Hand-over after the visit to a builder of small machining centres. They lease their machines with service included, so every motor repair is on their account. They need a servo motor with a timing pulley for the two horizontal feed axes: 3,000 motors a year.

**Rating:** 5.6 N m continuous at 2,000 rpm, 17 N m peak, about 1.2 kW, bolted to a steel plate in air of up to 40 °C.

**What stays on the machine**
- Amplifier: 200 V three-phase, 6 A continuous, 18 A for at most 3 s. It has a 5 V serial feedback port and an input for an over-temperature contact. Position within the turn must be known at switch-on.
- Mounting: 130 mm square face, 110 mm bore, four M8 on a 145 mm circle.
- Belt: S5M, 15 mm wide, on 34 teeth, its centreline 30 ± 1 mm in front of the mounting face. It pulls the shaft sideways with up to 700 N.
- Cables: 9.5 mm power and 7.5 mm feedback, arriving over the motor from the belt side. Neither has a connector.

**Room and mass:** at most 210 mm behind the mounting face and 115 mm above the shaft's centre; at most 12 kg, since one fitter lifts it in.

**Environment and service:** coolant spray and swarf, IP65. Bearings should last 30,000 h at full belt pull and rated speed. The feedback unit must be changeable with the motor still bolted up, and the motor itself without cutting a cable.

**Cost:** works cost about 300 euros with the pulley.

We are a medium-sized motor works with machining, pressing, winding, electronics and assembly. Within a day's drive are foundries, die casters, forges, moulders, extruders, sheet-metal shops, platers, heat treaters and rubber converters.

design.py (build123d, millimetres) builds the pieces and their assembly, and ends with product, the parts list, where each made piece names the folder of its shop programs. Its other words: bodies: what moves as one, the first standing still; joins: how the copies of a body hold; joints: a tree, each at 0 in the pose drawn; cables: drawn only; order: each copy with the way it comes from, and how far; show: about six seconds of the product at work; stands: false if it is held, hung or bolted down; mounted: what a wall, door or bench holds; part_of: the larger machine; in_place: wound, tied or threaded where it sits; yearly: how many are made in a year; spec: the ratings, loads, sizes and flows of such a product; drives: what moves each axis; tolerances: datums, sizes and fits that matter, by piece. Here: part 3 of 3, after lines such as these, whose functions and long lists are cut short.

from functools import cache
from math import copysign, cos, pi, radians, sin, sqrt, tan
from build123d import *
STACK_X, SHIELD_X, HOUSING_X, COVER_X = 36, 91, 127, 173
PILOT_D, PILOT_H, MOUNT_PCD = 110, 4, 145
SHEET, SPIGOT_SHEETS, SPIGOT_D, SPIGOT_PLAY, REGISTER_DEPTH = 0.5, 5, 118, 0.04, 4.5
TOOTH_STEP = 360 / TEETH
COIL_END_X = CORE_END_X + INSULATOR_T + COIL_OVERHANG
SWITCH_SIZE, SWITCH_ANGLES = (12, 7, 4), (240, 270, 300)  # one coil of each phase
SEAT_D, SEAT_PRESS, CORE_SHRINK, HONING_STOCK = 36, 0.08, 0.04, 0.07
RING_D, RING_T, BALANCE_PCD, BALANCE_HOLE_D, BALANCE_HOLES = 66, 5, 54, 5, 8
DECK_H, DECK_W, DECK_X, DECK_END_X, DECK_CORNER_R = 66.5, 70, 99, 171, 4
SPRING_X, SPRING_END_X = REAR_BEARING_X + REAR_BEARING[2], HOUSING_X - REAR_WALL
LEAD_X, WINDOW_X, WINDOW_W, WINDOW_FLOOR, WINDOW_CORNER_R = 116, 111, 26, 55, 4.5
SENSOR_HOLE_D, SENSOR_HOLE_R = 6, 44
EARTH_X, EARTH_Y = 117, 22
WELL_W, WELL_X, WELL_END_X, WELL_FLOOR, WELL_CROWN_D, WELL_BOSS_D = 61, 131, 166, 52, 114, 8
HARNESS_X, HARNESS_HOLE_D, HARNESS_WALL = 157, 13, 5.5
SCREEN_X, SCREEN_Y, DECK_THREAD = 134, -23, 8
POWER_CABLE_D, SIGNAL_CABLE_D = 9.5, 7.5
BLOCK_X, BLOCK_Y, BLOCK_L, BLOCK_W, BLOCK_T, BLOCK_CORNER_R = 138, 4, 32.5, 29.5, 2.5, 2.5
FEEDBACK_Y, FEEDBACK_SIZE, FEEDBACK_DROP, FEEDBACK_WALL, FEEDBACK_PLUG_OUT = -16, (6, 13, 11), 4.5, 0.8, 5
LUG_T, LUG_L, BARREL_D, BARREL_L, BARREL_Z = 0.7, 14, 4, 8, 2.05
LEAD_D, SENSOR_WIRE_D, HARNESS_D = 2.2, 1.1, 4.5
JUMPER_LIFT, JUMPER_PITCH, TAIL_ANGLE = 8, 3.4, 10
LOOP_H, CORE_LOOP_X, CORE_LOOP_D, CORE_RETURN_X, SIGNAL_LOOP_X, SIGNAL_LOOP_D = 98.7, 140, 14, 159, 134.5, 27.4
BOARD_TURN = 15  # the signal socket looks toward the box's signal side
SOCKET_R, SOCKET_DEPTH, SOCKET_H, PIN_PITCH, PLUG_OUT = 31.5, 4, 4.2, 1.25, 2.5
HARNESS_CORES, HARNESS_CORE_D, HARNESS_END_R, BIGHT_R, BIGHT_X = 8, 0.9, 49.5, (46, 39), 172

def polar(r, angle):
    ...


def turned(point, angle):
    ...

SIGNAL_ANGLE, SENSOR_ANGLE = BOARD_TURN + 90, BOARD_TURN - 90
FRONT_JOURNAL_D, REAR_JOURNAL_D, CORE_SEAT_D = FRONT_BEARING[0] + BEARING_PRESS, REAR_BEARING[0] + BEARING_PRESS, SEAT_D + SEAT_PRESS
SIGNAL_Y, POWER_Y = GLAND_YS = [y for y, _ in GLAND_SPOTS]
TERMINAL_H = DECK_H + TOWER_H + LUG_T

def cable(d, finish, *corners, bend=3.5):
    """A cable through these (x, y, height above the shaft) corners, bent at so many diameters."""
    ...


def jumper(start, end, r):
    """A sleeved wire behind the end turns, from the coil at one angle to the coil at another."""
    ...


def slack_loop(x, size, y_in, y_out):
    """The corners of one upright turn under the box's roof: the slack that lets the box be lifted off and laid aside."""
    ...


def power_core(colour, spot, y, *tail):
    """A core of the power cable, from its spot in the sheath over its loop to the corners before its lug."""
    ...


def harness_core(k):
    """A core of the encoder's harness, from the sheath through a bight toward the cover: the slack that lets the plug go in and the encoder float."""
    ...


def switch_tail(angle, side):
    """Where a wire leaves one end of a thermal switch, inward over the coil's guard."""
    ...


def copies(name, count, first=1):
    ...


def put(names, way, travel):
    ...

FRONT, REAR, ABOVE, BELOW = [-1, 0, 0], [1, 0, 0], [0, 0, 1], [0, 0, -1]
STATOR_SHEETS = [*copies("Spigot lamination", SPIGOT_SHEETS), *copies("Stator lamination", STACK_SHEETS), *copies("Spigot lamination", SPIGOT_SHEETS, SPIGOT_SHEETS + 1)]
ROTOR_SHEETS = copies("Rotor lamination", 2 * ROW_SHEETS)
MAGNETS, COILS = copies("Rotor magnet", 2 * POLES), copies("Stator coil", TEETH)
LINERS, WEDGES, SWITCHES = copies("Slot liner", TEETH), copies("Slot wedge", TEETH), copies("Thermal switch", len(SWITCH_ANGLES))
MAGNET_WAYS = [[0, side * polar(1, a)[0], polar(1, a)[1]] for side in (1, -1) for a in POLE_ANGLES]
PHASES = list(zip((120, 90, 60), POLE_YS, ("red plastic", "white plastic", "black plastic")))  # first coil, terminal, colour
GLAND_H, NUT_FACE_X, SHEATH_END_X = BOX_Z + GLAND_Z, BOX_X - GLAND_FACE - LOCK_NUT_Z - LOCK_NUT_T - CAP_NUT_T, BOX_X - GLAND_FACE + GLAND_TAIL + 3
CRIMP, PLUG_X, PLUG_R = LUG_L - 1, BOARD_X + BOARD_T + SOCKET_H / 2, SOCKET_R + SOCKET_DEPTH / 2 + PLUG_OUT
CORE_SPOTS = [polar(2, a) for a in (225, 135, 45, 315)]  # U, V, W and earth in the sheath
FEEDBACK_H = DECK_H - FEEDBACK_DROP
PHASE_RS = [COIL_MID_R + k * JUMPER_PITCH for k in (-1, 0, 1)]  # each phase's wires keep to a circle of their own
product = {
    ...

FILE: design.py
    # Rail 1: 200 V three-phase from the machine's servo amplifier, 6 A rated, 18 A peak. Power cable (U, V, W, earth, 1.25 mm2) > far gland >
    #   terminal block > three leads > four coils in series a phase > star point.
    # Earth: its own screw in the rear shield > spring pins, bare joint faces and tie bolts > welded stack, front shield and housing.
    # Rail 2: 5 V, 0.15 A from the amplifier's feedback port. Signal cable > near gland > feedback plug and socket > screened harness > signal plug >
    #   encoder board (5 V, ground, clock pair, data pair, thermal pair). A ninth contact joins both screens, and a drain wire takes them to the screen lug.
    #   Three thermal switches in series, one a phase > sensor plug > board > thermal pair > the amplifier's overheat input.
    # They open at 120 C on a slow overload; the amplifier's I2t limit ends 18 A after 3 s, in which the copper gains 7 K. No brake or fan.
    # Fuses, current limit and stop circuit belong to the amplifier, which stands in the machine's cabinet.
    "cables": [
        cable(POWER_CABLE_D, "black rubber", (50, POWER_Y + 3, GLAND_H + 4.5), (NUT_FACE_X - 5, POWER_Y, GLAND_H), (SHEATH_END_X, POWER_Y, GLAND_H)),
        cable(SIGNAL_CABLE_D, "black rubber", (25, SIGNAL_Y, GLAND_H + 2.5), (50, SIGNAL_Y, GLAND_H), (SHEATH_END_X, SIGNAL_Y, GLAND_H), bend=20),
        *[power_core(colour, spot, y, (BLOCK_X + CRIMP, TERMINAL_H + BARREL_Z)) for (_, y, colour), spot in zip(PHASES, CORE_SPOTS)],
        power_core("green plastic", CORE_SPOTS[3], EARTH_Y, (BLOCK_X + 2, TERMINAL_H - BARREL_Z), (EARTH_X + LUG_L + 2.5, DECK_H + BARREL_Z), (EARTH_X + CRIMP, DECK_H + BARREL_Z)),
        *[cable(LEAD_D, colour, (BLOCK_X - CRIMP, y, TERMINAL_H - BARREL_Z), (LEAD_X, y, TERMINAL_H - BARREL_Z), (LEAD_X, y, polar(r, a)[1]), (COIL_END_X, *polar(r, a)), bend=3.3)
          for (a, y, colour), r in zip(PHASES, PHASE_RS)],
        *[jumper(a + 90 * k + TAIL_ANGLE, a + 90 * (k + 1) - TAIL_ANGLE, r) for (a, _, _), r in zip(PHASES, PHASE_RS) for k in range(3)],
        jumper(TAIL_ANGLE - TOOTH_STEP, 0, PHASE_RS[-1]), jumper(TAIL_ANGLE, TAIL_ANGLE + TOOTH_STEP, PHASE_RS[-1]),  # star point
        cable(HARNESS_D, "grey plastic", (SHEATH_END_X, SIGNAL_Y, GLAND_H), (SHEATH_END_X + 7, SIGNAL_Y, GLAND_H), (HOUSING_X, SIGNAL_Y, LOOP_H),
              *slack_loop(SIGNAL_LOOP_X, SIGNAL_LOOP_D, SIGNAL_Y, SIGNAL_Y - 1.2 * HARNESS_D), (HARNESS_X, SIGNAL_Y - 1.2 * HARNESS_D, LOOP_H),
              (HARNESS_X, FEEDBACK_Y, FEEDBACK_H + FEEDBACK_SIZE[2] + FEEDBACK_PLUG_OUT), bend=3),
        cable(HARNESS_D, "grey plastic", (HARNESS_X, *polar(FEEDBACK_H / cos(radians(BOARD_TURN)), SIGNAL_ANGLE)), (HARNESS_X, *polar(HARNESS_END_R, SIGNAL_ANGLE))),
        *[harness_core(k) for k in range(HARNESS_CORES)],
        cable(SENSOR_WIRE_D, "green plastic", (HARNESS_X, SCREEN_Y + 1.5, FEEDBACK_H), (HARNESS_X, SCREEN_Y + 1.5, WELL_CROWN_D / 2),
              (SCREEN_X + LUG_L + 2.4, SCREEN_Y, WELL_CROWN_D / 2), (SCREEN_X + LUG_L + 2.4, SCREEN_Y, DECK_H + LUG_T - BARREL_Z),
              (SCREEN_X + CRIMP, SCREEN_Y, DECK_H + LUG_T - BARREL_Z), bend=3),
        *[cable(SENSOR_WIRE_D, "blue plastic", *switch_tail(a, 1), *switch_tail(b, -1)[::-1]) for a, b in zip(SWITCH_ANGLES, SWITCH_ANGLES[1:])],
        *[cable(SENSOR_WIRE_D, "blue plastic", *switch_tail(a, side), (COIL_END_X + JUMPER_LIFT + LEAD_D, *switch_tail(a, side)[1][1:]),
                *[(x, *turned((side * PIN_PITCH / 2, -r), BOARD_TURN)) for x, r in ((SPRING_X - 3, SENSOR_HOLE_R), (PLUG_X, SENSOR_HOLE_R), (PLUG_X, PLUG_R))])
          for a, side in zip(SWITCH_ANGLES[::2], (-1, 1))],
    ],
    "order": [
        {"group": "stack", "steps": [{"put": STATOR_SHEETS[:1]}, *[put(name, REAR, 10) for name in STATOR_SHEETS[1:]]]},
        {"group": "stator", "steps": [
            {"put": ["@stack"]}, put("End insulator-1", FRONT, 20), put("End insulator-2", REAR, 20), put(LINERS, REAR, 80),
            {"put": COILS, "in_place": "wound"}, put(WEDGES, REAR, 80), put(SWITCHES, REAR, 20)]},
        {"group": "core", "steps": [{"put": ROTOR_SHEETS[:1]}, *[put(name, REAR, 10) for name in ROTOR_SHEETS[1:]]]},
        {"group": "rotor", "steps": [
            {"put": ["Shaft-1"]}, *[put(name, REAR, 125) for name in ("Balance ring-1", "@core", "Balance ring-2")],
            *[put(name, way, 20) for name, way in zip(MAGNETS, MAGNET_WAYS)], {"put": ["Rotor wrap-1"], "in_place": "wound"},
            put(["Rear bearing inner ring-1", "Rear bearing outer ring-1"], REAR, 50)]},
        # The plugs are crimped on their wires and go in just before the rear cover
        {"group": "board", "steps": [{"put": ["Encoder board-1"]}, put(["Signal socket-1", "Signal plug-1"], REAR, 10), put(["Sensor socket-1", "Sensor plug-1"], REAR, 10)]},
        {"group": "encoder", "steps": [
            {"put": ["Encoder body-1"]}, *[put([f"Encoder bearing {ring} ring-{k}" for ring in ("outer", "inner")], REAR, 25) for k in (1, 2)],
            put("Encoder hub-1", REAR, 25), put("Code disc-1", REAR, 10), put("@board", REAR, 10), put(copies("Board screw", 3), REAR, 15),
            put("Encoder mount-1", FRONT, 15), put(copies("Encoder screw", 4), FRONT, 15)]},
        {"group": "block", "steps": [{"put": ["Terminal block-1"]}, put(copies("Terminal insert", 3), ABOVE, 15), put(["Feedback socket-1", "Feedback plug-1"], ABOVE, 20)]},
        {"group": "pulley", "steps": [{"put": ["Pulley-1"]}, put("Pulley flange-1", FRONT, 15), put("Pulley flange-2", REAR, 15)]},
        # Bearing and retainer are fixed in the open shield; the rotor is then pressed in against a sleeve under the inner ring
        {"put": ["Front shield-1"]}, put(["Dowel-1", "Dowel-4"], REAR, 30), put(["Front bearing inner ring-1", "Front bearing outer ring-1"], REAR, 40),
        put("Bearing retainer-1", REAR, 25), put(copies("Sealing washer", 4), FRONT, 15), put(copies("Retainer screw", 4), FRONT, 30),
        put("@rotor", REAR, 100), put("Circlip-1", FRONT, 70), put("Shaft seal-1", FRONT, 65),
        put("@stator", REAR, 130),  # on guide rods in the tie bolt holes, against the magnets' pull
        put("Wave washer-1", REAR, 35),
        {"group": "rear shield", "steps": [{"put": ["Rear shield-1"]}, put("Dowel-2", FRONT, 15), put("Dowel-3", REAR, 15)]},
        # The three leads, lugs on, stand rearward in line with the window, and the sensor plug in line with its hole; the split grommet follows
        put("@rear shield", REAR, 65), put("Sensor grommet-1", REAR, 15),
        put("O-ring-1", REAR, 40), put("Encoder housing-1", REAR, 50),
        put(copies("Tie washer", 4), REAR, 45), put(copies("Tie lock washer", 4), REAR, 45), put(copies("Tie bolt", 4), REAR, 155),
        # The encoder goes into the bolted motor; its zero is preset on the board with the rotor locked by two phases
        put("@encoder", REAR, 45), put("Hub lock washer-1", REAR, 25), put("Hub screw-1", REAR, 35),
        put(copies("Mount washer", 4), REAR, 45), put(copies("Mount screw", 4), REAR, 50),
        put("Harness grommet-1", [0, *polar(1, SIGNAL_ANGLE)], 20), put("Screen lug-1", ABOVE, 20), put("Screen lock washer-1", ABOVE, 20), put("Screen screw-1", ABOVE, 25),
        put("@block", ABOVE, 20), put(copies("Block screw", 2), ABOVE, 25),
        {"group": "cover", "steps": [{"put": ["Rear cover-1"]}, put("O-ring-2", FRONT, 10)]},
        put("@cover", REAR, 15), put(copies("Cover washer", 4), REAR, 10), put(copies("Cover screw", 4), REAR, 30),
        put("Box gasket-1", ABOVE, 25), put(copies("Ring lug", 3), ABOVE, 20), put(copies("Ring lug", 3, 4), ABOVE, 20),
        put(copies("Terminal lock washer", 3), ABOVE, 20), put(copies("Terminal screw", 3), ABOVE, 20),
        put("Earth lug-1", ABOVE, 20), put("Earth lock washer-1", ABOVE, 20), put("Earth screw-1", ABOVE, 25),
        *[{"group": f"gland {k}", "steps": [{"put": [f"Gland body-{k}"]}, put(f"Gland O-ring-{k}", REAR, 15)]} for k in (1, 2)],
        # The cables get their lugs and plug after passing the glands, and are connected with the box laid aside; their slack coils up as it closes
        {"group": "box", "steps": [{"put": ["Terminal box-1"]}, *[put(f"@gland {k}", FRONT, 15) for k in (1, 2)]]},
        put("@box", ABOVE, 25), put(copies("Box washer", 4), ABOVE, 40), put(copies("Box lock washer", 4), ABOVE, 40), put([*copies("Post screw", 2), *copies("Box screw", 2)], ABOVE, 50),
        put(["Signal gland insert-1", "Power gland insert-1"], FRONT, 15),
        *[put(f"Gland {nut} nut-{k}", FRONT, 20) for k in (1, 2) for nut in ("lock", "cap")],
        put("Key-1", ABOVE, 10), put("@pulley", FRONT, 50), put("Shaft washer-1", FRONT, 20), put("Shaft lock washer-1", FRONT, 20), put("Shaft nut-1", FRONT, 20),
        put(["Nameplate-1", "Warning label-1"], ABOVE, 5),
    ],
    "show": [{"move": {"shaft": 720}, "seconds": 1.5}, {"move": {"shaft": 900}, "seconds": 1.5, "steady": True},
             {"move": {"shaft": 990}, "seconds": 0.5}, {"move": {"shaft": 1080}, "seconds": 0.5}, {"move": {"shaft": 0}, "seconds": 2}],
    "tolerances": {
        "Balance ring": {"features": [{"at": [0, 0, RING_T / 2], "size": "H7"}]},
        "Rotor lamination": {"features": [{"at": [0, 0, SHEET / 2], "d": CORE_SEAT_D - CORE_SHRINK, "size": [-HONING_STOCK, 0]}]},
    },
    "stands": False, "mounted": ["Front shield-1"], "part_of": "machine tool feed axis",
    "spec": {
        "grams": 10600,
        "volts": 200, "watts": 1200, "ip": 65,
        "mates": [["Front shield-1", f"PCD {MOUNT_PCD}"]],
        "loads": [{"on": "Pulley-1", "newtons": 700, "way": BELOW}, {"joint": "shaft", "newton_metres": 17}],
    },
}
